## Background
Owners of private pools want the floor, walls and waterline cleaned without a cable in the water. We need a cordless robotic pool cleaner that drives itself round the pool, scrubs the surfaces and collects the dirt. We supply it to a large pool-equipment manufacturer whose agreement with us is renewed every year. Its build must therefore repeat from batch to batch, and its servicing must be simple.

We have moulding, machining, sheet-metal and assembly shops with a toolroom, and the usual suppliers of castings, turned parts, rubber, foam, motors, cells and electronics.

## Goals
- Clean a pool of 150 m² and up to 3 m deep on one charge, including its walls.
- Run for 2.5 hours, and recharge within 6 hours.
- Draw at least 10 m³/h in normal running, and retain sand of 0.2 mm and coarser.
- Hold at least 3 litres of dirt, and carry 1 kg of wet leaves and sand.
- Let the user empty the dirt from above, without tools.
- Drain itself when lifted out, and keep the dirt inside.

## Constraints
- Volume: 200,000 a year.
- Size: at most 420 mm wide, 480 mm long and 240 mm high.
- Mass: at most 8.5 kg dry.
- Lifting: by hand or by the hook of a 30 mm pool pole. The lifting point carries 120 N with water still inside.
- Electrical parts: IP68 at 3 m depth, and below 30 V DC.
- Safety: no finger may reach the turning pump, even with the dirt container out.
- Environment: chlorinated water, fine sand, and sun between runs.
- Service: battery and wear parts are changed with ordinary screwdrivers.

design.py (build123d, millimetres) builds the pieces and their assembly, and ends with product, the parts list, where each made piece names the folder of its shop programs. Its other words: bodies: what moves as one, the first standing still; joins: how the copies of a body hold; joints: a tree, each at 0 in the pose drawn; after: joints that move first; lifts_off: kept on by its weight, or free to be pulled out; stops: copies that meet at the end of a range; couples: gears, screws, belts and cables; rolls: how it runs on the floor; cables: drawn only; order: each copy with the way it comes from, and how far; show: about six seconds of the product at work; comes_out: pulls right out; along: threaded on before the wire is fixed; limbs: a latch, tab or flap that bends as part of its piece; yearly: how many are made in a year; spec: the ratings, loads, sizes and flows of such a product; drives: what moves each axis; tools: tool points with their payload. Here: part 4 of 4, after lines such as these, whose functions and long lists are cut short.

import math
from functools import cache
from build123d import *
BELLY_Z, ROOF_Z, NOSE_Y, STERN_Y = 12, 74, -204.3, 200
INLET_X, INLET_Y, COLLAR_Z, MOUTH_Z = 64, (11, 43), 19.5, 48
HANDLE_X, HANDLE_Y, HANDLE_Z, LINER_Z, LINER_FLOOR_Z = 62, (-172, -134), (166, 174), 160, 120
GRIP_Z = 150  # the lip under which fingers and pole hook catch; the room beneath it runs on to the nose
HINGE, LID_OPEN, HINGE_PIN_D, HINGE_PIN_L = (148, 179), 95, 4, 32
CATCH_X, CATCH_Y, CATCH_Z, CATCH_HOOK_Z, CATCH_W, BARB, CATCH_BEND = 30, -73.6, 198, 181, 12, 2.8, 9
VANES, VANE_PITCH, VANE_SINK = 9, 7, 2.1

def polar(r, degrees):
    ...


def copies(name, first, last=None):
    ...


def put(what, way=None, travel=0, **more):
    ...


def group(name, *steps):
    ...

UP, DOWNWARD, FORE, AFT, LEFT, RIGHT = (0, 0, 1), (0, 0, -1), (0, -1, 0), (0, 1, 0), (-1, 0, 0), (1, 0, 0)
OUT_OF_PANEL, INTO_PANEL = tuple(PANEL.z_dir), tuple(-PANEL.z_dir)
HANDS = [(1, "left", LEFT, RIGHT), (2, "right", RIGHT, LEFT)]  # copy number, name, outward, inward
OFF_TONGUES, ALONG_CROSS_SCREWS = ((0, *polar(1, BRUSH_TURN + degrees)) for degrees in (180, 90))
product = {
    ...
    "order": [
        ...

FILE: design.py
        group("top", put("Shell-1"),
              group("front", put("Fascia-1"),
                    group("panel", put("Panel housing-1"), *(put(piece, OUT_OF_PANEL, 10) for piece in ("Light bar-1", "Button-1", "Button ring-1", "Panel lens-1")),
                          put("Panel board-1", INTO_PANEL, 15), put(copies("Panel screw", 1, 2), INTO_PANEL, 15), put("Panel back-1", INTO_PANEL, 10)),
                    put("@panel", OUT_OF_PANEL, 60)),
              put("@front", UP, 90), put(copies("Body screw", 21, 24), DOWNWARD, 100), put("Handle liner-1", DOWNWARD, 90), put(copies("Handle screw", 1, 2), DOWNWARD, 90),
              put("Outlet grille-1", UP, 40), put(copies("Screw", 14, 15), UP, 30),
              group("well", put("Filter well-1"), put(copies("Hinge arm", 1, 2), UP, 60), *(put([f"Hinge pin-{k}", f"Stop pin-{k}"], out, 65) for k, _, out, _ in HANDS)),
              put("@well", DOWNWARD, 130), put(copies("Body screw", 15, 20), DOWNWARD, 170), put("@basket", UP, 200),
              group("lid", put("Lid-1"), put("Lid catch-1", DOWNWARD, 50), put(copies("Screw", 20, 21), DOWNWARD, 50)),
              put("@lid", UP, 60), put(copies("Screw", 22, 25), DOWNWARD, 200), put(copies("Hole plug", 1, 4), DOWNWARD, 130)),
        put("Chassis-1"), put("Inlet seal-1", UP, 110),
        *(step for k, _, out, _ in HANDS for step in (put([f"Bush-{k + 8}", f"Bush-{k + 10}"], out, 20), put([f"Axle-{k}", f"Axle-{k + 2}"], out, 20))),
        put(copies("Drain flap", 1, 2), DOWNWARD, 10), put(copies("Drain bar", 1, 2), DOWNWARD, 10), put(copies("Screw", 9, 12), DOWNWARD, 15),
        put("Apron-1", FORE, 70), put(copies("Body screw", 7, 10), path=[[0, 15, 0], [0, 0, 40]]),
        put("@box", UP, 110), put(copies("Body screw", 11, 14), UP, 60), put("Charge cap-1", AFT, 20), put("Lead plug-1", UP, 80),
        *(step for k, hand, out, inward in HANDS for step in (
            put([f"Drive pinion-{k}", f"Brush pinion-{k}"], out, 60),
            group(f"{hand} front wheel", put(f"Front wheel-{k}"), put(f"Bush-{k}", inward, 25), put(f"Bush-{k + 4}", out, 20)), put(f"@{hand} front wheel", out, 40),
            group(f"{hand} rear wheel", put(f"Rear wheel-{k}"), put(f"Bush-{k + 2}", inward, 25), put(f"Bush-{k + 6}", out, 20)), put(f"@{hand} rear wheel", out, 40),
            group(f"{hand} cover", put(f"Side cover-{k}"), put(f"Trim ring-{k}", out, 10), put(f"Side float-{k}", inward, 30)), put(f"Track-{k}", out, 40), put(f"@{hand} cover", out, 45),
            put(copies("Cover screw", 3 * k - 2, 3 * k), path=[[inward[0] * 30, 0, 0], [0, 0, 120]]))),
        put("@brush", OFF_TONGUES, 80), put("Screw-13", DOWNWARD, 20), put(copies("Brush screw", 1, 2), ALONG_CROSS_SCREWS, 50),
        put(["Left float-1", "Right float-1"], UP, 60), put("@top", UP, 160), put(copies("Body screw", 1, 6), DOWNWARD, 110),
    ],
    "show": [
        {"move": {"roll": 200, "impeller": 2160, "inlet flap": 60}, "seconds": 2, "steady": True},
        {"move": {"roll": 100, "impeller": 3240}, "seconds": 1, "steady": True},
        {"move": {"inlet flap": 0, "lid catch": CATCH_BEND}, "seconds": 0.3},
        {"move": {"lid": LID_OPEN}, "seconds": 1.2},
        {"move": {"bail": 90}, "seconds": 0.5},
        {"move": {"basket": 200}, "seconds": 1.2},
    ],
    # The watts are the mean of a run: 30 for the pump, which cruises at 2500 rpm and 11.5 m3/h, and 12 for tracks and board. IP68 holds for box and panel; the rest floods.
    "spec": {"size": [380, 434, 218], "grams": 7500, "volts": 14.4, "watts": 42, "ip": 68, "run_hours": 2.5,
             "flows": [{"of": "water", "in": [0, sum(INLET_Y) / 2, BELLY_Z + 2], "out": [VANE_PITCH / 2, 146.5, 194], "open": {"inlet flap": 60}}],
             "loads": [{"on": "Fascia-1", "newtons": 120, "way": [0, *polar(1, 160)], "at": [0, HANDLE_Y[0], GRIP_Z + 7]},  # it hangs from its handle, full of water
                       {"on": "Fascia-1", "newtons": 75, "way": list(UP), "at": [0, HANDLE_Y[0] - 1.5, GRIP_Z]}]},  # it is lifted by the lip
}
